Data-centre technicians change failed 2.5-inch drives from the cold aisle while the server runs. They need a drive tray (caddy) that carries one drive, slides into a front bay, plugs the drive into the backplane and comes out again, by hand and without tools. Drives are screwed into their trays on the bench. The tray must earth the drive, let cooling air through, show the backplane's two lamps at the front, and refuse to go in the wrong way round. It works indoors, in dry air at 10 to 45 °C.

The cage is fixed. Each bay is 77.5 mm wide between 1 mm steel walls, at a pitch of 16 mm. Its guides start 22 mm behind the cage's front and are 12.2 mm wide on one wall and 13.4 mm on the other. The first wall has a hole 7 mm wide and 8 mm long, 3 mm behind the cage's front face, with 6 mm free beyond the wall's inner face. The two lamps sit 1.8 mm apart at the rear of the other wall.

| Item | Target or limit |
|---|---|
| Volume | 200,000 a year |
| Cost, assembled | 2.50 US dollars at most |
| Drive (SFF-8201) | 69.85 ±0.25 mm wide, 100.45 long, 7 to 15 high, 0.2 kg |
| Its M3 side holes | 76.6 mm apart, 3.0 above its base, the front pair 90.6 from the connector end; screw entry 2 mm at most, 0.4 N m |
| Front, ahead of the drive | 20 mm at most |
| Empty mass | 30 g at most |
| Connector | up to 45 N over the last 3 mm |
| Hand load on the grip | 25 N |
| Finger room behind the grip | 15 mm |
| Finger force to release | 3 to 10 N |
| Earthing | 6 mm before home; side contacts 10 mm apart at most; air holes 5 mm at most |
| Cooling | 9 W, air warmed by 15 K at most |
| Plastics | UL 94 V-0 |
| Life | 500 swaps |

# The design

**A 15 mm drive in a 16 mm pitch**

The pitch settles the layout first. A 15 mm drive leaves 1.0 mm for everything above and below it. A moulded floor would use all of that. A steel floor of 0.4 mm would fit, but 70 × 100 × 0.4 mm of steel weighs 22 g, most of the 30 g allowed. So the tray is an open U, and the drive rests on two small steel tabs 0.4 thick. Tabs and drive together take 15.4 mm.

Sideways there is more room: 77.5 less 70.1 leaves 3.7 mm a side. I want a thin steel liner against the drive, because the drive must be earthed and its screws should clamp metal. Outside it goes a 2.4 mm rail, which makes 75.8 mm over the rails.

The rails could be die-cast aluminium. Two rails of about 100 × 11.8 × 2.4 mm are 5.7 cm³, which is 15 g in aluminium and under 7 g in plastic. The finished tray weighs 26 g with plastic rails, so the metal ones would take it to about 35 g. Flame-retardant ABS wins, and one moulding can then carry the rails, housing, hinge, studs and grooves. That serves the cost aim too, since no fastener is needed to build the tray.

The rails are 11.2 and 12.4 mm wide. Turned over, the wide one should jam in the 12.2 guide after its tapered tip, so that the tray goes home one way only. Bowed strips on the rails' edges stand 1 mm out and press on the guides. Two skids on the housing bring the width there to 77.1 mm.

The liner is 304 steel with 70.2 mm between its legs, against a widest drive of 70.1. Around each screw hole it has a drawn collar 3.6 mm across and 1 mm high, which stands in a slot of the rail. The M3 × 3 screw clamps the collar, so its entry is 3 − 1 − 0.4 = 1.6 mm.

**Forty-five newtons, but only 25 on the grip**

A plain pull handle would need the connector's full 45 N, and the grip is rated for 25 N. It would also need a separate lock. I choose a cam lever across the front, hinged near the wall with the hole. Its hook reaches behind the 3 mm web and draws the tray in, and the same hook then holds it there. The tip is 53.3 mm from the pin. I estimate a ratio of 8:1 as the hook bites and 12:1 at the end, with 3.3 mm of draw. The connector then asks 45 / 8, about 6 N, of the hand.

Opened to 55 degrees, the hook lies inside the rail's outline, so the tray can enter. To unplug, a flap at the hinge end pries on the cage's face.

Pushed open against its stop with 25 N, the lever bears on its heel about 5.65 mm from the pin, with 25 × 53.3 / 5.65 = 236 N. The hinge pin has its worst case when the tray jams just short of home: 12 × 25 N on the hook plus the hand's 25 N make 325 N. Half of that on each side, over 2.7 mm between hub wall and cheek, gives 439 N mm. In a 2.5 mm pin that is 286 MPa. Trunnions moulded on the lever would fail at that size. At 4 mm they would still see 70 MPa and leave only 0.9 mm of wall in the cheek. So the pin is separate, in 420 steel hardened to 45 HRC.

The lever is polycarbonate, because of its hook. If the tray jams as the hook bites, 25 N at the tip puts about 200 N on it. At the top of its root radius the hook is 5.8 wide and 3.6 deep, and the load sits about 2.6 mm higher: 200 × 2.6 / 12.5 = 42 MPa, against about 60.

**Letting the lever go**

A catch must hold the lever's tip and release it under one finger. A flexing strip moulded in the housing is the cheap way. Only 5 mm is free between the button's pivot line and the catch, and the button has to swing 16 degrees (0.28 rad). A strip 1 mm thick would strain by 0.5 × 0.28 / 5 = 2.8%, beyond what ABS takes repeatedly. So the button is a separate ABS rocker on a 1.5 mm pin, with a coil spring.

The catch overlaps the lever's lip by 1.2 mm. Its face leans 42 degrees, square to the line to the pin, so pulling the lever does not turn the button. The spring has about 1.2 N/mm and is compressed 5.0 mm at full press, which gives 6 N at mid-face. A torsion spring on the hinge pin throws the freed lever out by about 25 degrees, until the flap meets the cage.

**Earth, air and lamps through one small front**

A shield of 0.1 mm stainless spring steel covers the housing's back and sides. Nine fingers on each long side, at a pitch of 7.7 mm, touch the cage or the next tray. Their crests span 17.3 mm free, so at a pitch of 16 each yields 0.65 mm. The crests enter the cage about 9 mm before home. Air passes honeycomb cells of 3.15 × 4.15 mm.

Nine watts at 15 K need 9 / (1.2 × 1005 × 15) = 0.5 l/s. The lever has a narrow waist and the button is open between its arms, which leaves an inlet of about 1.8 cm² and an air speed of 2.8 m/s.

The lamps are at the back, and the tray has no wiring. Two clear polycarbonate bars, 1.2 mm square, run in a groove in the button-side rail and end as lenses below the button.

**Making and assembling 200,000**

That volume pays for moulds and progressive dies. The frame's mould opens through the tray's thickness, with five slides and a gate at each rail's root. The lever and button need side slides for their bores, and the light pipe a polished two-plate mould. The deep cores are drafted by 0.6 degrees. The liner and shield are stamped from strip. The pins are cold formed and knurled, and the springs are coiled. The only catalogue part is the M3 × 3 wafer-head screw, four to a tray, packed loose.

Assembly starts with the frame. The light pipe presses onto two pegs. The button spring, button and its pin follow. The shield hooks its curled fingers into the hinge rail's window and swings onto seven studs.

The liner's collars span 73.0 mm and the rails are 71.0 apart, so the liner is pinched in a nest: two pins, 40 mm behind the front screws, close the legs by 8 mm each. I estimate that this brings the front collars to 70.5. The frame comes over from the side, 6 mm short of home, and is pushed on as the legs are let go. The studs are then heat-staked over both sheets. Last come the lever with its spring, and the hinge pin.

**Against the brief**

- Volume: the processes suit it, but cavities and cycle times are still to be worked out. Cost: not costed. The single frame moulding, stamped sheets and staking serve it, but all must be priced against the 2.50 dollars before release.
- Drive: met, with 0.1 mm of side play at the widest and 1.6 mm of screw entry. The torque is to be tested: 0.4 N m gives about 670 N on 2.1 mm² of collar, or 310 MPa. That is above the yield of soft 304 and relies on work-hardening in the draw and on the plastic that the head also nips. If they fall short, the collar's wall must be thicker.
- Bay: met, 77.1 mm wide and 15.4 thick, plus sprung parts. Wrong way round: to be tested, since the wide rail exceeds the narrow guide by only 0.2 mm.
- Front depth: met, 17.4 mm. Mass: met, 26 g.
- Connector: to be tested, with 3.3 mm of draw estimated.
- Hand load: missed at two places. With the tray jammed, the skin of the hook's root yields a little. The heel also puts about 39 MPa on the ABS ledge, close to its yield when cool and above it at 45 °C. Heel and ledge must bear on a larger area, which isn't in the model yet, and the ledge is then to be tested. The hook must be made deeper at its root; by how much is to be worked out with the stress peak at the radius, and the shield's end, about 0.3 mm behind the open hook, must make room together with the liner's bend. The model that follows doesn't have this deeper root, or the room for it at the shield's end and the liner's bend, yet, and the tray can't be released until it does.
- Finger room: met at the housing's edge, not yet shown at the button. 53.3 × sin 25° less the lip's 4.3 mm is 18 mm to the housing's edge, and about 16 mm to the button's face. Each degree of swing is worth 0.8 mm, so the tolerances of hook and web are to be worked out.
- Release: met at the button's middle, with 6 N. At its upper edge it reaches about 10 N, right at the limit, and is to be tested.
- Earthing: met, at 9 mm, 7.7 mm and 4.15 mm. Whether the fingers keep their spring is to be tested.
- Cooling: to be tested. The inlet is only about 15% of the face, the price of a full-width handle. The pressure it takes must be worked out against the server's fans, whose data we must ask of the buyer.
- Lamps: brightness, and leakage through the ties between the bars, to be tested.
- V-0: to be tested, since a plastic's rating holds only down to a stated thickness, and the housing's walls thin to about 0.9 mm. Life: to be tested.
- Climate: dry air suits the materials, and 45 + 15 = 60 °C is below the softening points of ABS and polycarbonate. The strength of hook and stakes at that heat isn't shown, and is to be worked out.

One more weakness lies in the empty tray. About 3 N at the hinge rail's tip would, by estimate, yield it at its window. The screwed-in drive braces both rails, but an empty tray has no such help. This stays open: the rail must be made stronger beside the window, which the model doesn't show yet. Until then empty trays need careful packing.

design.py (build123d, millimetres) builds the pieces and their assembly, and ends with product, the parts list, where each made piece names the folder of its shop programs. Its other words: bodies: what moves as one, the first standing still; joins: how the copies of a body hold; joints: a tree, each at 0 in the pose drawn; after: joints that move first; holds_by: the pair that keeps a setting, or hand, or load; flexible: thin and springy; stops: copies that meet at the end of a range; springs: their two ends; order: each copy with the way it comes from, and how far; show: about six seconds of the product at work; stands: false if it is held, hung or bolted down; mounted: what a wall, door or bench holds; set: formed after fitting; part_of: the larger machine; carries: the load of its use; yearly: how many are made in a year; spec: the ratings, loads, sizes and flows of such a product; turn: leaves its place by turning; tools: tool points with their payload.

FILE: design.py
from math import asin, atan2, copysign, cos, degrees, radians, sin, tan

from build123d import *

# x runs through the tray's thickness, y rearward from the front screws, z from the middle toward the hinge.

DRAFT, EDGE_R = 0.6, 0.3
# A run is a bent strip's middle line: a list of (straight, turn, inner radius).

# Drive seat, SFF-8201: M3 side holes, 3.0 above the drive's bottom face
# Four M3 x 3 screws with wafer heads 5 across are fitted with the drive and enter it by 1.6 (SFF-8201 allows 2)
SEAT_W, SEAT_X = 70.2, -7.3
SCREW_D, SCREW_X, SCREW_YS = 3.2, SEAT_X + 3, (0, 76.6)

# Liner
LINER_T, LINER_R, LINER_HALF, PLATE_HALF, LINER_PLAY = 0.4, 2, 6.7, 6.2, 0.1
COLLAR_D, COLLAR_H, COLLAR_PLAY = SCREW_D + LINER_T, 1, 0.2  # the screw heads just nip the plastic, then clamp these steel collars
RIM_HALF, RIM_GAP, RIM_RUN = 32.4, 4, [(0.2, 90, LINER_T), (2.4, 0, 0)]
TAB_ROOT, TAB_TIP, TAB_L = 7.6, 3.4, 5.5
TAB_RUN = [(-LINER_HALF - SEAT_X - LINER_T, 90, LINER_T), (1.5, 0, 0)]
PEG_X, PEG_Y, PEG_W, PEG_L, PEG_HOLE = -2.1, 69.4, 2.3, 3.7, (2.7, 4.3)
CUP_W, CUP_H = 3.4, 0.8
PLATE_WINDOWS, PLATE_WINDOW_W = ((-26.3, -16.2), (-9.8, 2.4), (8.8, 20.8)), 9.6
SQUARE, SQUARE_Z = 2.4, 29.5

# Rails: 1 is the hinge side, -1 the button side; their widths differ, which keys the tray
RAIL_XS = {1: (-7, 4.2), -1: (-7.3, 5.1)}
RAIL_T, RAIL_END = 2.4, 89.5
RAIL_IN = SEAT_W / 2 + LINER_T
RAIL_OUT = RAIL_IN + RAIL_T
TAPER_L, TAPER, TIP_R, FLARE, FLARE_YS = 6, 0.7, 1, 0.9, (-3.3, -6.5, -9.4)
BOW_Y, BOW_L, BOW_H, BOW_T, BOW_SLOT = 14.8, 17, 1, 1.1, 1
RECESS_W, RECESS_DEPTH, RECESS_R, SINK = 5.6, 1.3, 1.2, 0.15
COLLAR_SLOT = 0.6  # stretches screw holes and recesses along the rail, so that each collar has 0.4 of play each way
COLLAR_LEAD = 0.25  # chamfer that leads a collar into its slot
NOTCH_X, NOTCH_W, NOTCH_L, NOTCH_DEPTH = -3.7, 1.8, 4, 1
SCALLOP_Y, SCALLOP_L, SCALLOP_W = -6.9, 4.6, 0.8
RAMP_Y, RAMP_DROP, WINDOW_Y, WINDOW_HALF, ROOT_Y, BAR_Y, BAR_Z = -4, 0.9, -5.8, 4.15, -10.4, -11.6, 36.7

# Housing
HALF, WALL_IN, CHEEK_X, SLOT_HALF, SHIELD_X, SHIELD_Y = 7.3, 6, 7, 4.45, 7.1, -23.9
GUIDE_X, GUIDE_LEAD, CHEEK_IN = 5.6, 0.5, 3.8  # the walls thicken behind their edges, and again at the hinge
BACK_Y, FLOOR_Y, EDGE_Y, FRONT_Y = -14.2, -15.8, -24.8, -26.8
FOOT_Z, POCKET_Z, STEP_Z, CHEEK_Z, WALL_Z = -38.3, -33.3, -19.6, 27, 32.8
STEP, STEP_Y, FRONT_R, WALL_R, ROOT_R, PANEL_L = 1.6, -17.6, 0.7, 4, 1.2, 5
SKID_X, SKID_W, SKID_H = 5, 1.4, 1.3
RIBS = ((-13, 2.4, 1.1), (5.6, 1.8, 3.4))  # height, thickness and depth
AIR_ZS = (-27.5, 21.5)
LAMP_X, LAMP_Z, LAMP_W, LAMP_H = 3.2, -36, 2.8, 1.3
PAD_X, PAD_W = 5.1, 5  # bearings of the button's pin
REST_X, REST_Y, REST_Z, REST_T = 3.7, -21.5, -26.6, 1.2  # ledges under which the button comes to rest
STUD_D, STUD_HOLE, STUD_X, HEAD_D, HEAD_H = 1.6, 1.9, 2.4, 2.8, 0.6
STUD_ROWS = {-29.6: (-STUD_X, STUD_X), RIBS[0][0]: (-STUD_X, STUD_X), RIBS[1][0]: (-STUD_X,), 24: (-STUD_X, STUD_X)}
STUDS = [(x, z) for z, xs in STUD_ROWS.items() for x in xs]

# Light pipe: leads the backplane's two lamps along the button rail's outer face to the windows
PIPE_XS, PIPE_W, PIPE_H, PIPE_PLAY, PIPE_R, PIPE_DEPTH = (0, 1.8), 1.2, 1.2, 0.2, 4, 1.3
PIPE_Z, PIPE_END, PIPE_BEND_YS, LENS_Y = PIPE_DEPTH - RAIL_OUT, RAIL_END - 0.2, (-24, -17.8), FRONT_Y + 0.5
EYES, EYE_W, EYE_HOLE, EYE_CRUSH = [(-3.6, y) for y in (28, 64)], 4.2, 2, 0.25  # the corners of the rail's square pegs crush in its eyes

# Pivots (y, z): each pin goes in from +x to the floor of a blind hole, and holds by its knurled end
PIN_X, PIN_L, PIN_PLAY, PIN_TIP, KNURL_FIT = -6.1, 12.8, 0.2, 0.3, 0.08
HINGE, HINGE_D, HINGE_KNURL, CHEEK_R, CHEEK_PLAY, HUB_R = (-22.6, 34.2), 2.5, 2.6, 2.9, 0.3, 4.8
ROCKER, ROCKER_D, ROCKER_KNURL, ROCKER_R = (-17.3, -12.8), 1.5, 1.5, 1.8
LEDGE_Y, LEDGE_Z, LEDGE_T = -17.8, HINGE[1] - HUB_R, 3.4
OPEN, PRESS = 55, 16

# Lever, drawn shut
FACE_Y, LEVER_HALF, WAIST_HALF, BEVEL, SKIN = -27.2, 7.5, 4.2, 0.6, 1.5
TOP_Z, FLAP_Z, TIP_Z, WAIST_ZS, SHOULDER = 40.2, 36.3, -19.1, (24.9, -8.8), 3.9
NOSE_T, SPINE_HALF, SPINE_Y, SPINE_ZS, BACK_BEVEL = 1, 3.6, -21.7, (13, 1), 0.8
LABEL_DEPTH, LABEL_RIM, LABEL_ZS, DIMPLE_Z, DIMPLE_D, GATE_D = 0.25, 1.1, (36.1, 29.1, 26), 28, 2.7, 1.2
GROOVE_Z, GROOVE_W, GROOVE_DEPTH = -17, 1.6, 0.5
# Hook and prying tooth straddle the 3 wide web before the hole in the cage's wall: the freed lever swings 25 degrees, then pries 3.3
HOOK_HALF, HOOK_YS, HOOK_Z, HOOK_R, HEEL_L = 2.9, (-19.4, -20.5, -19.1, -15.3), 42.9, 0.4, 6.5
NECK_Z, NECK_R = 37.6, 0.8  # the hub's top, and the hook's round root on it
# The lip is guided between the housing's walls, which centres the shut lever
LIP_HALF, LIP_Y, LIP_ZS, LIP_PLAY, LEAD_IN, SIDE_LEAD = GUIDE_X - 0.2, -20.5, (-17.6, -19.1), 0.6, 0.8, 1.3
COIL_HALF, COIL_ROOM = 1.8, 2.15  # cradle of the spring

# Button: it hangs by two arms from a bar round its pin, and the lowest air window lies open between them
BUTTON_HALF, BUTTON_Y, BUTTON_Z, BUTTON_WALL = 5, -27, -28.8, 1.6
FORK_HALF, FORK_Y, MARK_D, MARK_DEPTH = 1.7, -21.4, 2, 0.15
ARM_BACK, REST_ROOM, HOLLOW_HALF, NECK_HALF = ((-17.7, -23.3), (-16.5, STEP_Z), (-15.9, -13.5)), 3.4, 2.5, 3.45
CATCH_HALF, CATCH_Y, CATCH_Z, CATCH_T, CATCH_LAND, RAMP_T = 2.9, -23.5, -17.9, 0.9, 0.4, 0.8
CATCH_LEAN = 42  # the catch's face is square to the line to the pin, so a pull on the lever cannot turn the button
# Its spring stands on a post at each end, and takes 5 to 6 N at mid-face when the catch lets go
SPRING_Z, SPRING_D, SPRING_WIRE, SPRING_COILS, SPRING_FREE, POST_D, POST_H = -24.6, 4.5, 0.5, 7, 11, 3.2, 1.4
SPRING_Y = BUTTON_Y + BUTTON_WALL
SPRING_L = FLOOR_Y - SPRING_Y

# Shield
SHIELD_T, SHIELD_R, TONGUE_R, CURL_R = 0.1, 0.4, 0.6, 1
FINGERS, FINGER_PITCH, FINGER_W = 9, 7.7, 3.7
FINGER_ZS = [(i - (FINGERS - 1) / 2) * FINGER_PITCH for i in range(FINGERS)]
RIM_GAP_ZS = [FINGER_ZS[i] + FINGER_PITCH / 2 for i in (2, 4, 7)]
SHIELD_HALF = FINGER_ZS[-1] + FINGER_W / 2
FLANGE_LEAN = 3.5  # sinks the folds to 15.3 across, so that at a bay pitch of 16 only the fingers' crests touch
FLANGE_RUN = [(SHIELD_X - SHIELD_R, -90 - FLANGE_LEAN, SHIELD_R), (8.3, 0, 0)]
FINGER_RUN = [(0.3, 89, SHIELD_R), (0.12, 89, SHIELD_R), (9.8, 34, SHIELD_R), (2.6, 0, 0)]
BEAD_L, BEAD_W, BEAD_H = 6, 0.5, 0.12
CURL_XS, CURL_W = (-3, 0, 3), 1.8
TONGUE_HALF = CURL_XS[-1] + CURL_W / 2
TONGUE_RUN = [(0.55, -45, TONGUE_R), (2.4, -45, TONGUE_R), (0.4, 0, 0)]
CURL_RUN = [(0.85, 85, TONGUE_R), (1.15, -70, CURL_R), (0.12, -70, CURL_R), (2, 0, 0)]
CELL_X, CELL_Z, CELL_POINT, CELL_WEB, CELL_ROW = 3.5, 3.6, 0.9, 0.35, -0.4
MESH_FIELDS, MESH_W = ((-26.5, -15.2), (-10.8, 3.8), (7.4, 21.2)), 10.2
CUP_Y = BACK_Y + SHIELD_T
PLATE_Y = CUP_Y + CUP_H


def front(y):
    """Sketch plane (x, z) at y, facing the front."""
    return Plane.XZ.offset(-y)


def swung(pivot, dy, dz, angle):
    """The point (dy, dz) from a pivot, turned about it in the sense that shuts the lever."""
    c, s = cos(radians(angle)), sin(radians(angle))
    return pivot[0] + dy * c - dz * s, pivot[1] + dy * s + dz * c


HEEL = swung(HINGE, HEEL_L, -HUB_R, OPEN)  # lies on the ledge when the lever is open
# The button's two feet lie flat on the housing's floor when it is pressed home
BUTTON_HEELS = [(ROCKER[0] + (FLOOR_Y - ROCKER[0] + (z - ROCKER[1]) * sin(radians(PRESS))) / cos(radians(PRESS)), z) for z in (BUTTON_Z, REST_Z)]
# Torsion spring as fitted: the (y, z) of each leg's tip, and the degrees by which it is wound up
LEVER_SPRING = dict(wire=0.5, radius=1.7, coils=5, preload=25, pivot=HINGE, fixed=(LEDGE_Y - 0.23, LEDGE_Z - 1.8),
                    moving=swung(HINGE, FACE_Y + SKIN + 0.25 - HINGE[0], -10, -OPEN))
COIL_GAP = 0.05


def mirrored(half):
    return [*half, *[(-x, z) for x, z in reversed(half)]]


def outline(*points, mode=Mode.ADD):
    """A polygon in the open sketch, whichever way round its corners are listed."""
    area = sum(a[0] * b[1] - a[1] * b[0] for a, b in zip(points, points[1:] + points[:1]))
    return Polygon(*(points if area > 0 else points[::-1]), align=None, mode=mode)


def span(width, low, high, x=0, mode=Mode.ADD):
    """A rectangle in the open sketch, centred on x, from low to high."""
    return outline((x - width / 2, low), (x + width / 2, low), (x + width / 2, high), (x - width / 2, high), mode=mode)


def strip(start, heading, run, t):
    """Section of a bent strip, and the middle lines of its straights."""
    edges, straights, at = [], [], Vector(start)
    for length, turn, radius in run:
        way, across = (Vector(1, 0).rotate(Axis.Z, heading + angle) for angle in (0, 90))
        end = at + way * length
        straights.append(Edge.make_line(at, end))
        edges += [straights[-1].translate(across * side) for side in (-t / 2, t / 2)]
        if turn:
            arm = across * copysign(radius + t / 2, -turn)
            for side in (-t / 2, t / 2):
                edges.append(Edge.make_three_point_arc(*[end - arm + (arm + across * side).rotate(Axis.Z, turn * k) for k in (0, 0.5, 1)]))
            end += arm.rotate(Axis.Z, turn) - arm
        at, heading = end, heading + turn
    edges += [Edge.make_line(edges[0] @ 0, edges[1] @ 0), Edge.make_line(edges[-2] @ 1, edges[-1] @ 1)]
    section = Face(Wire.combine(edges)[0])
    return section if section.normal_at().Z > 0 else -section, straights


def emboss(plane, length, width, height, t):
    """Presses an obround, with walls at 45 degrees, out of the sheet face that the plane lies on."""
    with BuildPart(mode=Mode.PRIVATE) as form:
        with BuildSketch(plane):
            SlotOverall(length + 2 * height, width + 2 * height) if length > width else Circle(width / 2 + height)
        extrude(amount=height, taper=45)
    add(form.part)
    add(form.part.translate(plane.z_dir * -t), mode=Mode.SUBTRACT)


def rail_plan(left, right, root):
    """Outline of a rail or liner leg in the open sketch: flared root, tapered tip."""
    outline((-root, ROOT_Y), (left, FLARE_YS[2]), (left, RAIL_END - TAPER_L), (left + TAPER, RAIL_END), (right - TAPER, RAIL_END),
            (right, RAIL_END - TAPER_L), (right, FLARE_YS[0]), (root - FLARE, FLARE_YS[1]), (root, ROOT_Y))
    fillet(vertices().group_by(Axis.Y)[-1], TIP_R)


def rail(side):
    (left, right), top = RAIL_XS[side], Plane.XY.offset(RAIL_OUT)
    with BuildPart() as part:
        with BuildSketch(top):
            rail_plan(left, right, HALF)
            for s, edge in ((-1, left), (1, right)):  # bowed spring strips
                with BuildLine():
                    bow = ThreePointArc((edge, BOW_Y - BOW_L / 2), (edge + s * BOW_H, BOW_Y), (edge, BOW_Y + BOW_L / 2))
                    Line(bow @ 1, bow @ 0)
                make_face()
                SlotArc(bow.trim(0.06, 0.94).translate((-s * (BOW_T + BOW_SLOT / 2), 0)), BOW_SLOT, mode=Mode.SUBTRACT)
        extrude(amount=-RAIL_T)
        fillet(part.faces().sort_by(Axis.Z)[-1].outer_wire().edges().filter_by_position(Axis.Y, ROOT_Y + 0.1, RAIL_END + 1), EDGE_R)
        for y in SCREW_YS:  # head recesses, open to the edge
            with BuildSketch(top) as recess:
                mouth, half = left - 0.1, (RECESS_W + COLLAR_SLOT) / 2
                span(2 * (SCREW_X - mouth), y - half, y + half, x=mouth)
                span(RECESS_W, y - RECESS_W, y + RECESS_W, x=mouth - RECESS_W / 2)
                fillet(recess.vertices().filter_by(lambda v: abs(v.X - mouth) < 0.01 and abs(v.Y - y) < RECESS_W * 0.6), RECESS_R)
                with Locations((SCREW_X, y)):
                    SlotCenterToCenter(COLLAR_SLOT, RECESS_W, rotation=90)
            extrude(amount=-RECESS_DEPTH, mode=Mode.SUBTRACT)
            with BuildSketch(top), Locations((SCREW_X, y)):  # the collar's slot, chamfered at both mouths
                SlotCenterToCenter(COLLAR_SLOT, COLLAR_D + COLLAR_PLAY, rotation=90)
            extrude(amount=-RAIL_T, mode=Mode.SUBTRACT)
            inner, *_, outer = part.edges(Select.LAST).group_by(Axis.Z)
            chamfer(inner, COLLAR_LEAD)
            chamfer(outer, SINK)
        if side == 1:
            with BuildSketch(top):  # tip notch, and the window of the three curls
                span(NOTCH_W, RAIL_END - NOTCH_L, RAIL_END, x=NOTCH_X)
                span(2 * WINDOW_HALF, ROOT_Y, WINDOW_Y)
            extrude(amount=-RAIL_T, mode=Mode.SUBTRACT)
            with BuildSketch(top):
                span(NOTCH_W, SCREW_YS[1], RAIL_END, x=NOTCH_X)
                with Locations((left, SCALLOP_Y)):
                    SlotOverall(SCALLOP_L, 2 * SCALLOP_W, rotation=90)
            extrude(amount=-NOTCH_DEPTH, mode=Mode.SUBTRACT)
            with BuildSketch(Plane.YZ):  # ramp down to the window
                outline((RAMP_Y, RAIL_OUT), (WINDOW_Y, RAIL_OUT), (WINDOW_Y, RAIL_OUT - RAMP_DROP))
            extrude(amount=WINDOW_HALF, both=True, mode=Mode.SUBTRACT)
    return part.part if side == 1 else part.part.mirror(Plane.XY)


def bay():
    """The room between the rails, drafted both ways from the pegs, and wider at their stiff roots."""
    with BuildPart() as room:
        with BuildSketch(Plane.YZ.offset(PEG_X)) as side:
            wall = [(BACK_Y, RAIL_IN + LINER_PLAY), (ROOT_Y, RAIL_IN + LINER_PLAY), (FLARE_YS[1], RAIL_IN), (RAIL_END + 5, RAIL_IN)]
            outline(*wall, *[(y, -z) for y, z in reversed(wall)])
            fillet(side.vertices().group_by(Axis.X)[0], LINER_R + LINER_T)
        extrude(amount=12, both=True, taper=-DRAFT)
        split(bisect_by=front(BACK_Y), keep=Keep.BOTTOM)
    return room.part


def housing_room():
    """The housing's inside: channel, hook slot and air windows, less ribs, ledges and pads."""
    mouth, back = front(FRONT_Y), front(BACK_Y)
    with BuildPart() as room:
        with BuildSketch(mouth):
            outline(*mirrored([(WALL_IN, POCKET_Z), (WALL_IN, CHEEK_Z), (SLOT_HALF, CHEEK_Z), (SLOT_HALF, LEDGE_Z - LEDGE_T / 2),
                               (CHEEK_IN, LEDGE_Z - EDGE_R), (CHEEK_IN, RAIL_OUT + 1)]))
        extrude(amount=FRONT_Y - ROOT_Y, taper=DRAFT)
        with BuildSketch(Plane.XY.offset(POCKET_Z)):  # thicker walls behind a lead-in
            for s in (-1, 1):
                outline((s * WALL_IN, EDGE_Y), (s * GUIDE_X, EDGE_Y + GUIDE_LEAD), (s * (GUIDE_X - 0.1), BACK_Y), (s * WALL_IN, BACK_Y))
        extrude(amount=CHEEK_Z - POCKET_Z, mode=Mode.SUBTRACT)
        with BuildSketch(front(FLOOR_Y)):  # floor, with the seat of the button's spring
            span(2 * HALF, FOOT_Z, LEDGE_Z)
            span(2 * HALF, *AIR_ZS, mode=Mode.SUBTRACT)
            with Locations((0, AIR_ZS[0])):
                SlotCenterToCenter(2 * (SPRING_Z - AIR_ZS[0]), SPRING_D, rotation=90)
        extrude(amount=FLOOR_Y - BACK_Y, mode=Mode.SUBTRACT)
        with BuildSketch(front(FLOOR_Y)), Locations((0, SPRING_Z)):
            Circle(POST_D / 2)
        extrude(amount=POST_H, taper=15, mode=Mode.SUBTRACT)
        with BuildSketch(back):
            span(2 * HALF, FOOT_Z, LEDGE_Z)
        extrude(amount=BACK_Y - ROOT_Y, mode=Mode.SUBTRACT)
        with BuildSketch(front(BAR_Y)):  # bar between window and hook slot
            span(2 * HALF, BAR_Z, RAIL_OUT + 1)
        extrude(amount=BAR_Y - ROOT_Y, mode=Mode.SUBTRACT)
        for z, t, depth in RIBS:  # cross ribs
            with BuildSketch(back):
                span(2 * HALF, z - t / 2, z + t / 2)
            extrude(amount=depth, taper=DRAFT, mode=Mode.SUBTRACT)
        with BuildSketch(front(FLOOR_Y)):  # ledge that stops the open lever
            span(2 * HALF, LEDGE_Z - LEDGE_T, LEDGE_Z)
        extrude(amount=FLOOR_Y - LEDGE_Y, mode=Mode.SUBTRACT)
        for s in (-1, 1):  # the button's bearings and rests
            with BuildSketch(back), Locations((s * HALF, ROCKER[1])):
                Rectangle(2 * (HALF - PAD_X), PAD_W)
            extrude(amount=BACK_Y - ROCKER[0] + PAD_W / 2, taper=DRAFT, mode=Mode.SUBTRACT)
            with BuildSketch(back):
                span(2 * (HALF - REST_X), REST_Z, REST_Z + REST_T, x=s * HALF)
            extrude(amount=BACK_Y - REST_Y, taper=DRAFT, mode=Mode.SUBTRACT)
    return room.part


def pin_holes(reach=HALF):
    with BuildPart() as room:
        with BuildSketch(Plane.YZ.offset(PIN_X)):
            for pivot, d in ((HINGE, HINGE_D), (ROCKER, ROCKER_D)):
                with Locations(pivot):
                    Circle(d / 2)
        extrude(amount=reach - PIN_X)
    return room.part


def pipe_ties(play=0):
    """The ties that join the two light pipes, each with its eye, in the open sketch."""
    for x, y in EYES:
        span(PIPE_XS[1] - x, y - PIPE_W / 2 - play, y + PIPE_W / 2 + play, x=(PIPE_XS[1] + x) / 2)
    with Locations(*EYES):
        RectangleRounded(EYE_W + 2 * play, EYE_W + 2 * play, 1)


def pipe_groove():
    with BuildPart() as room:
        with BuildSketch(Plane.XY.offset(PIPE_Z)):
            span(PIPE_XS[1] - PIPE_XS[0] + PIPE_W + PIPE_PLAY, FLOOR_Y - 1, RAIL_END + 1, x=sum(PIPE_XS) / 2)
            pipe_ties(PIPE_PLAY)
        extrude(amount=-RAIL_T)
    return room.part


def foot_room():
    # the pocket in which the light pipes bend to their windows
    with BuildPart() as room:
        with BuildSketch(Plane.XY.offset(FOOT_Z)):
            span(2 * WALL_IN, FRONT_Y + SKIN, FLOOR_Y)
        extrude(amount=POCKET_Z - SKIN - FOOT_Z, taper=DRAFT)
    return room.part


def lamp_windows():
    with BuildPart() as room:
        with BuildSketch(front(FRONT_Y)), Locations((-LAMP_X, LAMP_Z), (LAMP_X, LAMP_Z)):
            Rectangle(LAMP_W, LAMP_H)
        extrude(amount=-2 * SKIN)
    return room.part

def make_frame(staked=True):
    with BuildPart() as frame:
        with BuildSketch(Plane.YZ) as side:
            outline((ROOT_Y, -RAIL_OUT), (STEP_Y, -RAIL_OUT), (STEP_Y - STEP, FOOT_Z), (FRONT_Y, FOOT_Z), (FRONT_Y, STEP_Z),
                    (EDGE_Y - STEP, STEP_Z), (EDGE_Y, STEP_Z + STEP), (EDGE_Y, WALL_Z), (FLOOR_Y, WALL_Z), (FLOOR_Y, RAIL_OUT), (ROOT_Y, RAIL_OUT))
            fillet(side.vertices().sort_by_distance((EDGE_Y, WALL_Z))[0], WALL_R)
            fillet(side.vertices().sort_by_distance((FLOOR_Y, RAIL_OUT))[0], ROOT_R)
        extrude(amount=HALF, both=True)
        fillet(frame.edges().group_by(Axis.Y)[0].sort_by(Axis.Z)[:3], FRONT_R)
        with BuildSketch(Plane.YZ):  # hinge cheeks
            with Locations(HINGE):
                Circle(CHEEK_R)
            outline((EDGE_Y, CHEEK_Z), (FLOOR_Y, CHEEK_Z), (FLOOR_Y, RAIL_IN), swung(HINGE, 0, CHEEK_R, -12), (EDGE_Y, HINGE[1]))
        extrude(amount=CHEEK_X, both=True)
        with BuildSketch(*[Plane.YZ.offset(x - SKID_W / 2) for x in (-SKID_X, SKID_X)]):  # skids that bear on the bay's wall
            outline((FLOOR_Y, -RAIL_OUT), (BACK_Y, -RAIL_OUT - SKID_H), (BAR_Y, -RAIL_OUT - SKID_H), (ROOT_Y, -RAIL_OUT))
        extrude(amount=SKID_W)
        add([rail(1), rail(-1)])
        add([bay(), housing_room(), foot_room(), lamp_windows(), pipe_groove(), pin_holes()], mode=Mode.SUBTRACT)
        with BuildSketch(Plane.XY.offset(RAIL_OUT)):  # mouth of the hook slot
            span(2 * SLOT_HALF, FLOOR_Y, BAR_Y)
        extrude(amount=-ROOT_R, mode=Mode.SUBTRACT)
        sunk = SHIELD_X - (BACK_Y - SHIELD_R - SHIELD_Y) * tan(radians(FLANGE_LEAN))
        for s in (-1, 1):
            with BuildSketch(Plane.XY.offset(-WALL_Z)):  # seat of the shield
                outline((s * sunk, SHIELD_Y), (s * SHIELD_X, BACK_Y - SHIELD_R), (s * (SHIELD_X - SHIELD_R), BACK_Y), (s * HALF, BACK_Y), (s * HALF, SHIELD_Y))
            extrude(amount=2 * WALL_Z, mode=Mode.SUBTRACT)
            with BuildSketch(Plane.YZ.offset(s * HALF)):
                span(PANEL_L, -RAIL_OUT + 0.6, -SHIELD_HALF, x=STEP_Y)
            extrude(amount=s * (SHIELD_X - HALF), mode=Mode.SUBTRACT)
            with BuildSketch(Plane.YZ.offset(PEG_X)):  # ramped peg that snaps into the liner
                outline((PEG_Y - PEG_L / 2, s * RAIL_OUT), (PEG_Y - PEG_L / 2, s * SEAT_W / 2), (PEG_Y, s * SEAT_W / 2),
                        (PEG_Y + PEG_L / 2, s * (RAIL_IN + 0.05)), (PEG_Y + PEG_L / 2, s * RAIL_OUT))
            extrude(amount=PEG_W / 2, both=True)
        with BuildSketch(Plane.XY.offset(PIPE_Z)), Locations(*EYES):
            RegularPolygon((EYE_HOLE + EYE_CRUSH) / 2, 4, rotation=45)
        chamfer(extrude(amount=-PIPE_H).edges().group_by(Axis.Z)[0], PIPE_PLAY)
        grip = SHIELD_T + LINER_T
        with BuildSketch(front(BACK_Y)), Locations(*STUDS):  # studs, heat-staked over shield and liner
            Circle(STUD_D / 2)
        extrude(amount=-grip - (0 if staked else HEAD_H * (HEAD_D / STUD_D) ** 2))
        if staked:
            with BuildSketch(front(BACK_Y + grip)), Locations(*STUDS):
                Circle(HEAD_D / 2)
            extrude(amount=-HEAD_H)
    return frame.part


def pipe_top():
    """The (y, z) corners of the light pipe's upper face."""
    lens = LAMP_Z + (LAMP_H - PIPE_PLAY) / 2
    return [(LENS_Y, lens), (PIPE_BEND_YS[0], lens), (PIPE_BEND_YS[1], PIPE_Z), (PIPE_END, PIPE_Z)]


def make_light_pipe():
    (near, far), lens, pipe = PIPE_BEND_YS, (LAMP_W - PIPE_PLAY) / 2, PIPE_W / 2
    low = LAMP_Z - (LAMP_H - PIPE_PLAY) / 2
    with BuildPart() as guide:
        with BuildSketch(Plane.XY.offset(-RAIL_OUT)) as plan:
            for x, lamp in zip(PIPE_XS, (-LAMP_X, LAMP_X)):
                left, right = ([(lamp + s * lens, LENS_Y), (lamp + s * lens, near), (x + s * pipe, far), (x + s * pipe, PIPE_END)] for s in (-1, 1))
                outline(*left, *reversed(right))
            fillet(plan.vertices().filter_by_position(Axis.Y, near - 0.1, far + 0.1), PIPE_R)
        extrude(amount=2 * RAIL_T)
        with BuildSketch(Plane.YZ):
            outline(*pipe_top(), (PIPE_END, PIPE_Z - PIPE_H), (far, PIPE_Z - PIPE_H), (near, low), (LENS_Y, low))
        extrude(amount=HALF, both=True, mode=Mode.INTERSECT)
        with BuildSketch(Plane.XY.offset(PIPE_Z)):
            pipe_ties()
            with Locations(*EYES):
                Circle(EYE_HOLE / 2, mode=Mode.SUBTRACT)
        extrude(amount=-PIPE_H)
    return guide.part


def leg_sketch(side):
    with BuildSketch() as leg:
        rail_plan(-LINER_HALF, RAIL_XS[side][1] - 0.1, PLATE_HALF)
        if side == 1:
            span(NOTCH_W, RAIL_END - NOTCH_L, RAIL_END, x=NOTCH_X, mode=Mode.SUBTRACT)
        with Locations(*[(SCREW_X, y) for y in SCREW_YS]):
            Circle(SCREW_D / 2, mode=Mode.SUBTRACT)
        with Locations((PEG_X, PEG_Y)):
            Rectangle(*PEG_HOLE, mode=Mode.SUBTRACT)
    return leg.sketch


def plate_openings():
    with BuildSketch() as openings:
        for low, high in PLATE_WINDOWS:
            with Locations((0, (low + high) / 2)):
                RectangleRounded(PLATE_WINDOW_W, high - low, 1)
        with Locations((-STUD_X, SQUARE_Z), (STUD_X, SQUARE_Z)):
            RectangleRounded(SQUARE, SQUARE, 0.3)
    return openings.sketch


def make_liner():
    root, root_lines = strip((-LINER_HALF, RAIL_IN - LINER_T / 2), 180, TAB_RUN, LINER_T)
    with BuildPart() as tab:  # the drive lies on it
        with BuildSketch(front(SCREW_YS[0])):
            add(root)
        extrude(amount=TAB_ROOT / 2, both=True)
        with BuildSketch(Plane.YZ.offset(SEAT_X)) as blade:
            knee = (root_lines[-1] @ 1).Y
            outline(*mirrored([(TAB_ROOT / 2, knee), (TAB_TIP / 2, knee - TAB_L)]))
            fillet(blade.vertices().group_by(Axis.Y)[0], 0.5)
        extrude(amount=-LINER_T)
    with BuildPart() as liner:
        with BuildSketch(Plane.YZ):  # cross plate and its two bends
            for grow, mode in ((LINER_T, Mode.ADD), (0, Mode.SUBTRACT)):
                with Locations((PLATE_Y + LINER_T + 10, 0)):
                    RectangleRounded(20 + 2 * grow, SEAT_W + 2 * grow, LINER_R + grow, mode=mode)
            split(bisect_by=Plane.YZ.offset(ROOT_Y), keep=Keep.BOTTOM)
        extrude(amount=PLATE_HALF, both=True)
        with BuildSketch():  # rims on which the fingers' ends slide
            add(strip((PLATE_HALF, PLATE_Y + LINER_T / 2), 0, RIM_RUN, LINER_T)[0])
        mirror(extrude(amount=RIM_HALF, both=True), about=Plane.YZ)
        with BuildSketch(front(PLATE_Y)), Locations(*[(s * (PLATE_HALF + 1), z) for s in (-1, 1) for z in RIM_GAP_ZS]):
            Rectangle(2, RIM_GAP)
        extrude(amount=PLATE_Y - RAMP_Y, mode=Mode.SUBTRACT)
        for s in (-1, 1):
            with BuildSketch(Plane.XY.offset(s * SEAT_W / 2)):
                add(leg_sketch(s))
            extrude(amount=s * LINER_T)
            with BuildSketch(Plane.XY.offset(s * RAIL_IN)), Locations(*[(SCREW_X, y) for y in SCREW_YS]):
                Circle(COLLAR_D / 2)
                Circle(SCREW_D / 2, mode=Mode.SUBTRACT)
            extrude(amount=s * COLLAR_H)
        add([tab.part, tab.part.mirror(Plane.XY)])
        with BuildSketch(front(PLATE_Y)):
            add(plate_openings())
        extrude(amount=-LINER_T, mode=Mode.SUBTRACT)
        for z, xs in STUD_ROWS.items():  # cups that clamp the shield
            emboss(front(PLATE_Y).shift_origin((sum(xs) / len(xs), PLATE_Y, z)), xs[-1] - xs[0] + CUP_W, CUP_W, CUP_H, LINER_T)
        with BuildSketch(front(CUP_Y)), Locations(*STUDS):
            Circle(STUD_HOLE / 2)
        extrude(amount=-LINER_T, mode=Mode.SUBTRACT)
    return liner.part


def honeycomb():
    w, h = (CELL_X - CELL_WEB) / 2, (CELL_Z + CELL_POINT) / 2 - CELL_WEB / 2
    with BuildSketch() as fields:
        for field in MESH_FIELDS:
            span(MESH_W, *field)
    with BuildSketch() as cells:
        with Locations(*[((i + row % 2 / 2) * CELL_X, CELL_ROW + row * CELL_Z) for row in range(-7, 7) for i in range(-2, 2)]):
            outline((0, -h), (w, CELL_POINT - h), (w, h - CELL_POINT), (0, h), (-w, h - CELL_POINT), (-w, CELL_POINT - h))
        add(fields.sketch, mode=Mode.INTERSECT)
    return [cell for cell in cells.faces() if cell.area > 1]


def make_shield():
    middle = BACK_Y + SHIELD_T / 2
    flange, flange_lines = strip((0, middle), 0, FLANGE_RUN, SHIELD_T)
    finger, finger_lines = strip(flange_lines[-1] @ 1, -90 - FLANGE_LEAN, FINGER_RUN, SHIELD_T)
    tongue, tongue_lines = strip((middle, SHIELD_HALF), 90, TONGUE_RUN, SHIELD_T)
    curl, _ = strip(tongue_lines[-1] @ 1, 0, CURL_RUN, SHIELD_T)
    with BuildPart() as spring:
        with BuildSketch():
            add(finger)
        extrude(amount=FINGER_W / 2, both=True)
        back = finger_lines[2]
        out = (back % 0).rotate(Axis.Z, -90)
        emboss(Plane(back @ 0.5 + out * SHIELD_T / 2, back % 0, out), BEAD_L, BEAD_W, BEAD_H, SHIELD_T)
    with BuildPart() as shield:
        with BuildSketch():
            add(flange)
        extrude(amount=SHIELD_HALF, both=True)
        with Locations(*[(0, 0, z) for z in FINGER_ZS]):
            add(spring.part)
        mirror(about=Plane.YZ)
        with BuildSketch(Plane.YZ):
            add(tongue)
        extrude(amount=TONGUE_HALF, both=True)
        with BuildSketch(*[Plane.YZ.offset(x - CURL_W / 2) for x in CURL_XS]):
            add(curl)
        extrude(amount=CURL_W)
        with BuildSketch(front(BACK_Y)):
            add(honeycomb())
            with Locations(*STUDS):
                Circle(STUD_HOLE / 2)
        extrude(amount=-SHIELD_T, mode=Mode.SUBTRACT)
    return shield.part


def catch_y(z):
    """Where the catch's holding face lies at that height."""
    return CATCH_Y + (CATCH_Z - z) * tan(radians(CATCH_LEAN))


def make_lever():
    face, (upper, lower) = front(FACE_Y), WAIST_ZS
    with BuildPart() as spine:  # hub, heel and the ribs behind the waist
        with BuildSketch(Plane.YZ):
            outline((EDGE_Y, NECK_Z), (HOOK_YS[3], NECK_Z), HEEL, swung(HINGE, 0, -HUB_R, OPEN), *[(SPINE_Y, z) for z in SPINE_ZS], (EDGE_Y, lower))
        extrude(amount=SPINE_HALF, both=True)
        with BuildSketch(front(EDGE_Y)):
            span(2 * SPINE_HALF, TIP_Z, TOP_Z)
        extrude(amount=EDGE_Y - HEEL[0], taper=DRAFT, mode=Mode.INTERSECT)
    with BuildPart() as hook:  # leans forward, so that it draws the tray home without wedging it
        with BuildSketch(Plane.YZ) as side:
            outline(HINGE, (HOOK_YS[3], NECK_Z), (HOOK_YS[2], HOOK_Z), (HOOK_YS[1], HOOK_Z), (HOOK_YS[0], NECK_Z), (HINGE[0], NECK_Z))
            fillet(side.vertices().group_by(Axis.Y)[-1], HOOK_R)
            fillet(side.vertices().sort_by_distance((HOOK_YS[0], NECK_Z))[0], NECK_R)
            span(EDGE_Y - FACE_Y, FLAP_Z, TOP_Z, x=(EDGE_Y + FACE_Y) / 2)  # prying tooth behind the flap
            fillet(side.vertices().sort_by_distance((EDGE_Y, TOP_Z))[0], HOOK_R)
        extrude(amount=HOOK_HALF, both=True)
    with BuildPart() as lip:  # lies behind the button's catch
        roof, end = LIP_ZS
        with BuildSketch(Plane.YZ):
            outline((EDGE_Y, roof), *[(catch_y(z) + LIP_PLAY, z) for z in LIP_ZS], (LIP_Y - LEAD_IN, end), (LIP_Y, end + LEAD_IN),
                    (LIP_Y, roof + NOSE_T), (EDGE_Y, roof + 1.5 * SKIN))
        extrude(amount=LIP_HALF, both=True)
        with BuildSketch(Plane.XY.offset(end)):
            outline(*mirrored([(LIP_HALF, EDGE_Y), (LIP_HALF, LIP_Y - 1.5 * SIDE_LEAD), (LIP_HALF - SIDE_LEAD, LIP_Y)]))
        extrude(amount=lower - end, mode=Mode.INTERSECT)
    with BuildPart() as lever:
        with BuildSketch(face):
            outline(*mirrored([(LEVER_HALF, FLAP_Z), (LEVER_HALF, upper + SHOULDER), (WAIST_HALF, upper),
                               (WAIST_HALF, lower), (LEVER_HALF, lower - SHOULDER), (LEVER_HALF, TIP_Z)]))
        extrude(amount=FACE_Y - EDGE_Y)
        chamfer(lever.edges().group_by(Axis.Y)[0].filter_by(Axis.X, reverse=True), BEVEL)
        with BuildSketch(Plane.YZ):  # flap that pries on the cage's face
            outline((FACE_Y, FLAP_Z), (FACE_Y, TOP_Z), (FACE_Y + NOSE_T, TOP_Z), (EDGE_Y, NECK_Z), (EDGE_Y, FLAP_Z))
        extrude(amount=LEVER_HALF, both=True)
        with BuildSketch(Plane.YZ):  # undercut tip and the groove across it
            outline((FACE_Y + NOSE_T, TIP_Z), (EDGE_Y, TIP_Z), (EDGE_Y, LIP_ZS[0]))
            span(2 * GROOVE_DEPTH, GROOVE_Z - GROOVE_W / 2, GROOVE_Z + GROOVE_W / 2, x=FACE_Y)
        extrude(amount=LEVER_HALF, both=True, mode=Mode.SUBTRACT)
        with BuildSketch(face), Locations((-LEVER_HALF, GROOVE_Z), (LEVER_HALF, GROOVE_Z)):
            Rectangle(2 * GROOVE_DEPTH, GROOVE_W)
        extrude(amount=FACE_Y - EDGE_Y, mode=Mode.SUBTRACT)
        with BuildSketch(Plane.XY.offset(lower)):  # bevels behind the waist, which let the air in
            for s in (-1, 1):
                outline((s * SPINE_HALF, EDGE_Y), (s * WAIST_HALF, EDGE_Y), (s * WAIST_HALF, EDGE_Y - BACK_BEVEL))
        extrude(amount=upper - lower, mode=Mode.SUBTRACT)
        with BuildSketch(Plane.YZ.offset(SPINE_HALF), Plane.YZ.offset(-LEVER_HALF)):  # room for the cheeks
            span(2 * CHEEK_PLAY, upper, HINGE[1], x=EDGE_Y)
            with Locations(HINGE):
                Circle(CHEEK_R + CHEEK_PLAY)
        extrude(amount=LEVER_HALF - SPINE_HALF, mode=Mode.SUBTRACT)
        add([spine.part, hook.part, lip.part])
        with BuildSketch(front(FACE_Y + SKIN)):  # channel, and room for the spring
            span(2 * COIL_HALF, lower, HINGE[1] + COIL_ROOM)
        extrude(amount=FACE_Y - HEEL[0], taper=-DRAFT, mode=Mode.SUBTRACT)
        with BuildSketch(Plane.YZ):  # cradle that holds the coil in line with the bore
            outline(HINGE, (FACE_Y + NOSE_T, HINGE[1]), (FACE_Y + NOSE_T, NECK_Z - NOSE_T), (HINGE[0], NECK_Z - NOSE_T))
            with Locations(HINGE):
                Circle(COIL_ROOM, mode=Mode.SUBTRACT)
        extrude(amount=HOOK_HALF, both=True)
        with BuildSketch(face):  # label recess
            outline(*mirrored([(LEVER_HALF - LABEL_RIM, LABEL_ZS[0]), (LEVER_HALF - LABEL_RIM, LABEL_ZS[1]), (WAIST_HALF - BEVEL, LABEL_ZS[2])]))
        extrude(amount=-LABEL_DEPTH, mode=Mode.SUBTRACT)
        with BuildSketch(face), Locations((0, DIMPLE_Z)):
            Circle(DIMPLE_D / 2)
        extrude(amount=-2 * LABEL_DEPTH, mode=Mode.SUBTRACT)
        with BuildSketch(face), Locations((0, DIMPLE_Z)):  # gate pip
            Circle(GATE_D / 2)
        extrude(amount=-2 * LABEL_DEPTH)
        with BuildSketch(Plane.YZ), Locations(HINGE):
            Circle((HINGE_D + PIN_PLAY) / 2)
        extrude(amount=LEVER_HALF, both=True, mode=Mode.SUBTRACT)
    return lever.part


def button_room():
    """The button's hollow, the notches above its feet and the air window between its arms."""
    back = front(BACK_Y)
    with BuildPart() as room:
        with BuildSketch(back):
            span(2 * HOLLOW_HALF, POCKET_Z, STEP_Z - BUTTON_WALL)
            for s in (-1, 1):
                span(2 * (HALF - NECK_HALF), REST_Z, REST_Z + REST_ROOM, x=s * HALF)
        extrude(amount=BACK_Y - SPRING_Y, taper=DRAFT)
        with BuildSketch(back):
            span(2 * FORK_HALF, SPRING_Z, ROCKER[1] - ROCKER_R)
        extrude(amount=BACK_Y - FORK_Y, taper=DRAFT)
    return room.part


def make_button():
    crest, arm = CATCH_Y - CATCH_LAND, ROCKER[0] - ROCKER_R
    with BuildPart() as button:
        with BuildSketch(Plane.YZ) as side:
            outline((BUTTON_Y, BUTTON_Z), *BUTTON_HEELS, *ARM_BACK, ROCKER, (arm, ROCKER[1]), (arm, STEP_Z), (BUTTON_Y, STEP_Z))
            fillet(side.vertices().sort_by_distance((arm, STEP_Z))[0], ROOT_R)
            with Locations(ROCKER):
                Circle(ROCKER_R)
        extrude(amount=BUTTON_HALF, both=True)
        with BuildSketch(front(BACK_Y)):
            span(2 * BUTTON_HALF, BUTTON_Z, 0)
        extrude(amount=BACK_Y - FACE_Y, taper=DRAFT, mode=Mode.INTERSECT)
        fillet(button.edges().group_by(Axis.Y)[0].filter_by(Axis.X, reverse=True), EDGE_R)
        add(button_room(), mode=Mode.SUBTRACT)
        with BuildSketch(front(SPRING_Y)), Locations((0, SPRING_Z)):
            Circle(POST_D / 2)
        extrude(amount=-POST_H, taper=15)
        with BuildSketch(Plane.YZ):  # catch
            outline((CATCH_Y - CATCH_T, STEP_Z), (catch_y(STEP_Z), STEP_Z), (CATCH_Y, CATCH_Z), (crest, CATCH_Z),
                    (CATCH_Y - CATCH_T, CATCH_Z + CATCH_LAND - CATCH_T))
        extrude(amount=CATCH_HALF, both=True)
        with BuildSketch(Plane.YZ.offset(-CATCH_HALF), Plane.YZ.offset(CATCH_HALF - RAMP_T)):  # ramp ribs
            outline((crest, CATCH_Z), (crest + STEP_Z - CATCH_Z, STEP_Z), (crest, STEP_Z))
        extrude(amount=RAMP_T)
        with BuildSketch(front(arm)), Locations((0, ROCKER[1])):  # round mark on the bar
            Circle(MARK_D / 2)
            Circle(GATE_D / 2, mode=Mode.SUBTRACT)
        extrude(amount=-MARK_DEPTH, mode=Mode.SUBTRACT)
        with BuildSketch(Plane.YZ), Locations(ROCKER):
            Circle((ROCKER_D + PIN_PLAY) / 2)
        extrude(amount=BUTTON_HALF, both=True, mode=Mode.SUBTRACT)
    return button.part

def spring_path(wire, radius, coils, pivot, fixed, moving, **_):
    """Fixed leg, coils about z, moving leg; and the angle through which the wire is wound."""
    tips = [Vector(tip) - Vector(pivot) for tip in (fixed, moving)]
    first, last = (degrees(atan2(tip.Y, tip.X) + s * asin(radius / tip.length)) % 360 for tip, s in zip(tips, (-1, 1)))
    wound, pitch = 360 * coils + last - first + 180, wire + COIL_GAP
    rise = Vector(0, 0, pitch * wound / 720)
    coil = Edge.make_helix(pitch, 2 * rise.Z, radius, center=-rise).rotate(Axis.Z, first + 90)
    return Wire([Edge.make_line(tips[0] - rise, coil @ 0), coil, Edge.make_line(coil @ 1, tips[1] + rise)]), wound


def make_lever_spring():
    path, _ = spring_path(**LEVER_SPRING)
    with BuildPart() as spring:
        with BuildSketch(Plane(path @ 0, z_dir=path % 0)):
            Circle(LEVER_SPRING["wire"] / 2)
        sweep(path=path, transition=Transition.TRANSFORMED)
    return spring.part


def make_button_spring():
    with BuildPart() as spring:
        with BuildSketch():
            Circle(SPRING_D / 2)
            Circle(SPRING_D / 2 - SPRING_WIRE, mode=Mode.SUBTRACT)
        extrude(amount=SPRING_L)
    return spring.part


def pin_profile(d, knurl):
    """The (r, z) corners of a pin, from its pointed end to its knurled one."""
    r, grip = d / 2, (d + KNURL_FIT) / 2
    return [(0, 0), (r - PIN_TIP, 0), (r, PIN_TIP), (r, PIN_L - knurl), (grip, PIN_L - knurl + 0.1), (grip, PIN_L), (0, PIN_L)]


def pin(d, knurl):
    with BuildPart() as part:
        with BuildSketch(Plane.XZ):
            outline(*pin_profile(d, knurl))
        revolve(axis=Axis.Z)
    return part.part


def make_hinge_pin():
    return pin(HINGE_D, HINGE_KNURL)


def make_button_pin():
    return pin(ROCKER_D, ROCKER_KNURL)


STAND = Location((0, 0, RAIL_OUT + SKID_H))
ON_HINGE, ON_ROCKER = (STAND * Location((0, *pivot)) * Location(Plane.YZ) for pivot in (HINGE, ROCKER))
ON_POST = STAND * Location((0, FLOOR_Y, SPRING_Z), (90, 0, 0))
SPRUNG = STAND * Location((0, *HINGE), (-OPEN, 0, 0)) * Location((0, -HINGE[0], -HINGE[1]))

if __name__ == "__main__":
    assembly = Compound(children=[
        STAND * make_frame(),  # Frame-1
        STAND * make_shield(),  # Shield-1
        STAND * make_liner(),  # Liner-1
        STAND * make_light_pipe(),  # Light pipe-1
        SPRUNG * make_lever(),  # Lever-1
        ON_HINGE * make_lever_spring(),  # Lever spring-1
        ON_HINGE * Location((0, 0, PIN_X)) * make_hinge_pin(),  # Hinge pin-1
        STAND * make_button(),  # Button-1
        ON_POST * make_button_spring(),  # Button spring-1
        ON_ROCKER * Location((0, 0, PIN_X)) * make_button_pin(),  # Button pin-1
    ])


def point(place, at):
    return list((place * Location(at)).position)


LEG_TIPS = [point(ON_HINGE, spring_path(**LEVER_SPRING)[0] @ end) for end in (0, 1)]
ABS, PC, SPRING_STEEL = "ABS V0", "PC V0", "stainless spring steel 301"
BLACK = "#33363f plastic"
product = {
    "name": "2.5-inch SFF drive tray",
    "yearly": 200000,
    "pieces": {
        "Frame": {"folder": "frame", "material": ABS, "finish": BLACK, "set": True},
        "Shield": {"folder": "shield", "material": SPRING_STEEL, "finish": "stainless steel", "flexible": True},
        "Liner": {"folder": "liner", "material": "stainless steel 304", "finish": "stainless steel"},
        "Light pipe": {"folder": "light_pipe", "material": PC, "finish": "clear"},
        "Lever": {"folder": "lever", "material": PC, "finish": BLACK},
        "Button": {"folder": "button", "material": ABS, "finish": BLACK},
        "Lever spring": {"folder": "lever_spring", "material": SPRING_STEEL, "finish": "stainless steel"},
        "Button spring": {"folder": "button_spring", "material": SPRING_STEEL, "finish": "stainless steel"},
        "Hinge pin": {"folder": "hinge_pin", "material": "stainless steel 420", "finish": "stainless steel"},
        "Button pin": {"folder": "button_pin", "material": "stainless steel 304", "finish": "stainless steel"},
    },
    "bodies": {"frame": ["Frame-1"], "lever": ["Lever-1"], "button": ["Button-1"]},
    "joins": [["Frame-1", "Liner-1", "stake"], ["Frame-1", "Liner-1", "snap"], ["Frame-1", "Shield-1", "stake"],
              ["Frame-1", "Light pipe-1", "press"], ["Hinge pin-1", "Frame-1", "press"], ["Button pin-1", "Frame-1", "press"]],
    "joints": [
        {"name": "button", "type": "hinge", "on": "frame", "moves": "button", "at": list(ON_ROCKER.position), "axis": [1, 0, 0], "range": [0, PRESS]},
        # only opening needs a finger on the button: in shutting, the lip cams it aside by its ramps
        {"name": "lever", "type": "hinge", "on": "frame", "moves": "lever", "at": list(ON_HINGE.position), "axis": [1, 0, 0], "range": [0, OPEN],
         "after": {"button": PRESS}, "holds_by": ["Button-1", "Lever-1"]},
    ],
    "stops": [{"joint": joint, "at": at, "between": [copy, "Frame-1"]}
              for joint, copy, ends in (("lever", "Lever-1", (0, OPEN)), ("button", "Button-1", (0, PRESS))) for at in ends],
    "springs": [
        {"copy": "Lever spring-1", "from": ["frame", LEG_TIPS[0]], "to": ["lever", LEG_TIPS[1]]},
        {"copy": "Button spring-1", "from": ["frame", point(ON_POST, (0, 0, 0))], "to": ["button", point(ON_POST, (0, 0, SPRING_L))]},
    ],
    "order": [
        {"group": "housing", "steps": [
            {"put": ["Frame-1"]},
            # the lenses go into their windows, and the pipes are swung into their groove and onto their pegs
            {"put": ["Light pipe-1"], "turn": {"at": point(STAND, (0, LENS_Y, LAMP_Z)), "axis": [1, 0, 0], "angle": -3}, "path": [[0, 1.1, 0], [0, 0, -15]]},
            {"put": ["Button spring-1"], "from": [0, -1, 0], "travel": 20},
            {"put": ["Button-1"], "from": [0, -1, 0], "travel": 20},
            {"put": ["Button pin-1"], "from": [1, 0, 0], "travel": 20},
            # the curls are hooked into their window, and the shield is swung onto the studs
            {"put": ["Shield-1"], "turn": {"at": point(STAND, (0, BACK_Y, SHIELD_HALF)), "axis": [1, 0, 0], "angle": 15},
             "path": [[0, 2.5, -5], [0, 20, 0]]}]},
        {"group": "handle", "steps": [{"put": ["Lever-1"]}, {"put": ["Lever spring-1"], "from": [0, 0, -1], "travel": 20}]},
        {"put": ["Liner-1"]},
        # pinch: two pins of the nest, 40 behind the front screws, close the liner's legs by 8 each, which draws the collars 0.2 clear of the rails;
        # the housing comes over the liner from the side, 6 short of home, so that no collar passes a rail's tip, a peg or another's slot;
        # release: as the housing is pushed home the pins let go, and the collars spring into their slots
        {"put": ["@housing"], "path": [[0, -6, 0], [20, 0, 0]]},
        {"put": ["@handle"], "from": [0, -1, 1], "travel": 30},
        {"put": ["Hinge pin-1"], "from": [1, 0, 0], "travel": 20},
    ],
    "show": [
        {"move": {"lever": OPEN - 5}, "seconds": 1.5},
        {"move": {"lever": OPEN - 2, "button": PRESS}, "seconds": 0.3},
        {"move": {"lever": OPEN}, "seconds": 0.2},
        {"move": {"button": 0}, "seconds": 0.2},
        {"move": {"button": 0}, "seconds": 1.2},
        {"move": {"button": PRESS}, "seconds": 0.8},
        {"move": {"lever": 0}, "seconds": 0.6},
        {"move": {"button": 0}, "seconds": 0.6},
    ],
    "carries": [{"on": ["Liner-1"], "newtons": 2, "way": [-1, 0, 0]}],  # a 0.2 kg drive on the tabs
    "stands": False, "mounted": ["Frame-1"], "part_of": "rack server",
    "spec": {
        "grams": 26,
        "loads": [{"joint": "button", "newtons": 10}, {"joint": "lever", "newtons": 25}],
        "mates": [["Liner-1", "drive 2.5 bay"]],
        "swap": {"pull": [0, -1, 0], "grip": "Lever-1", "release": "button", "tools": False},
        "air": {"in": [0, -1, 0], "watts": 9, "rise": 15},  # with the lever shut it enters beside the waist and under the button, by 1.8 cm2
    },
}
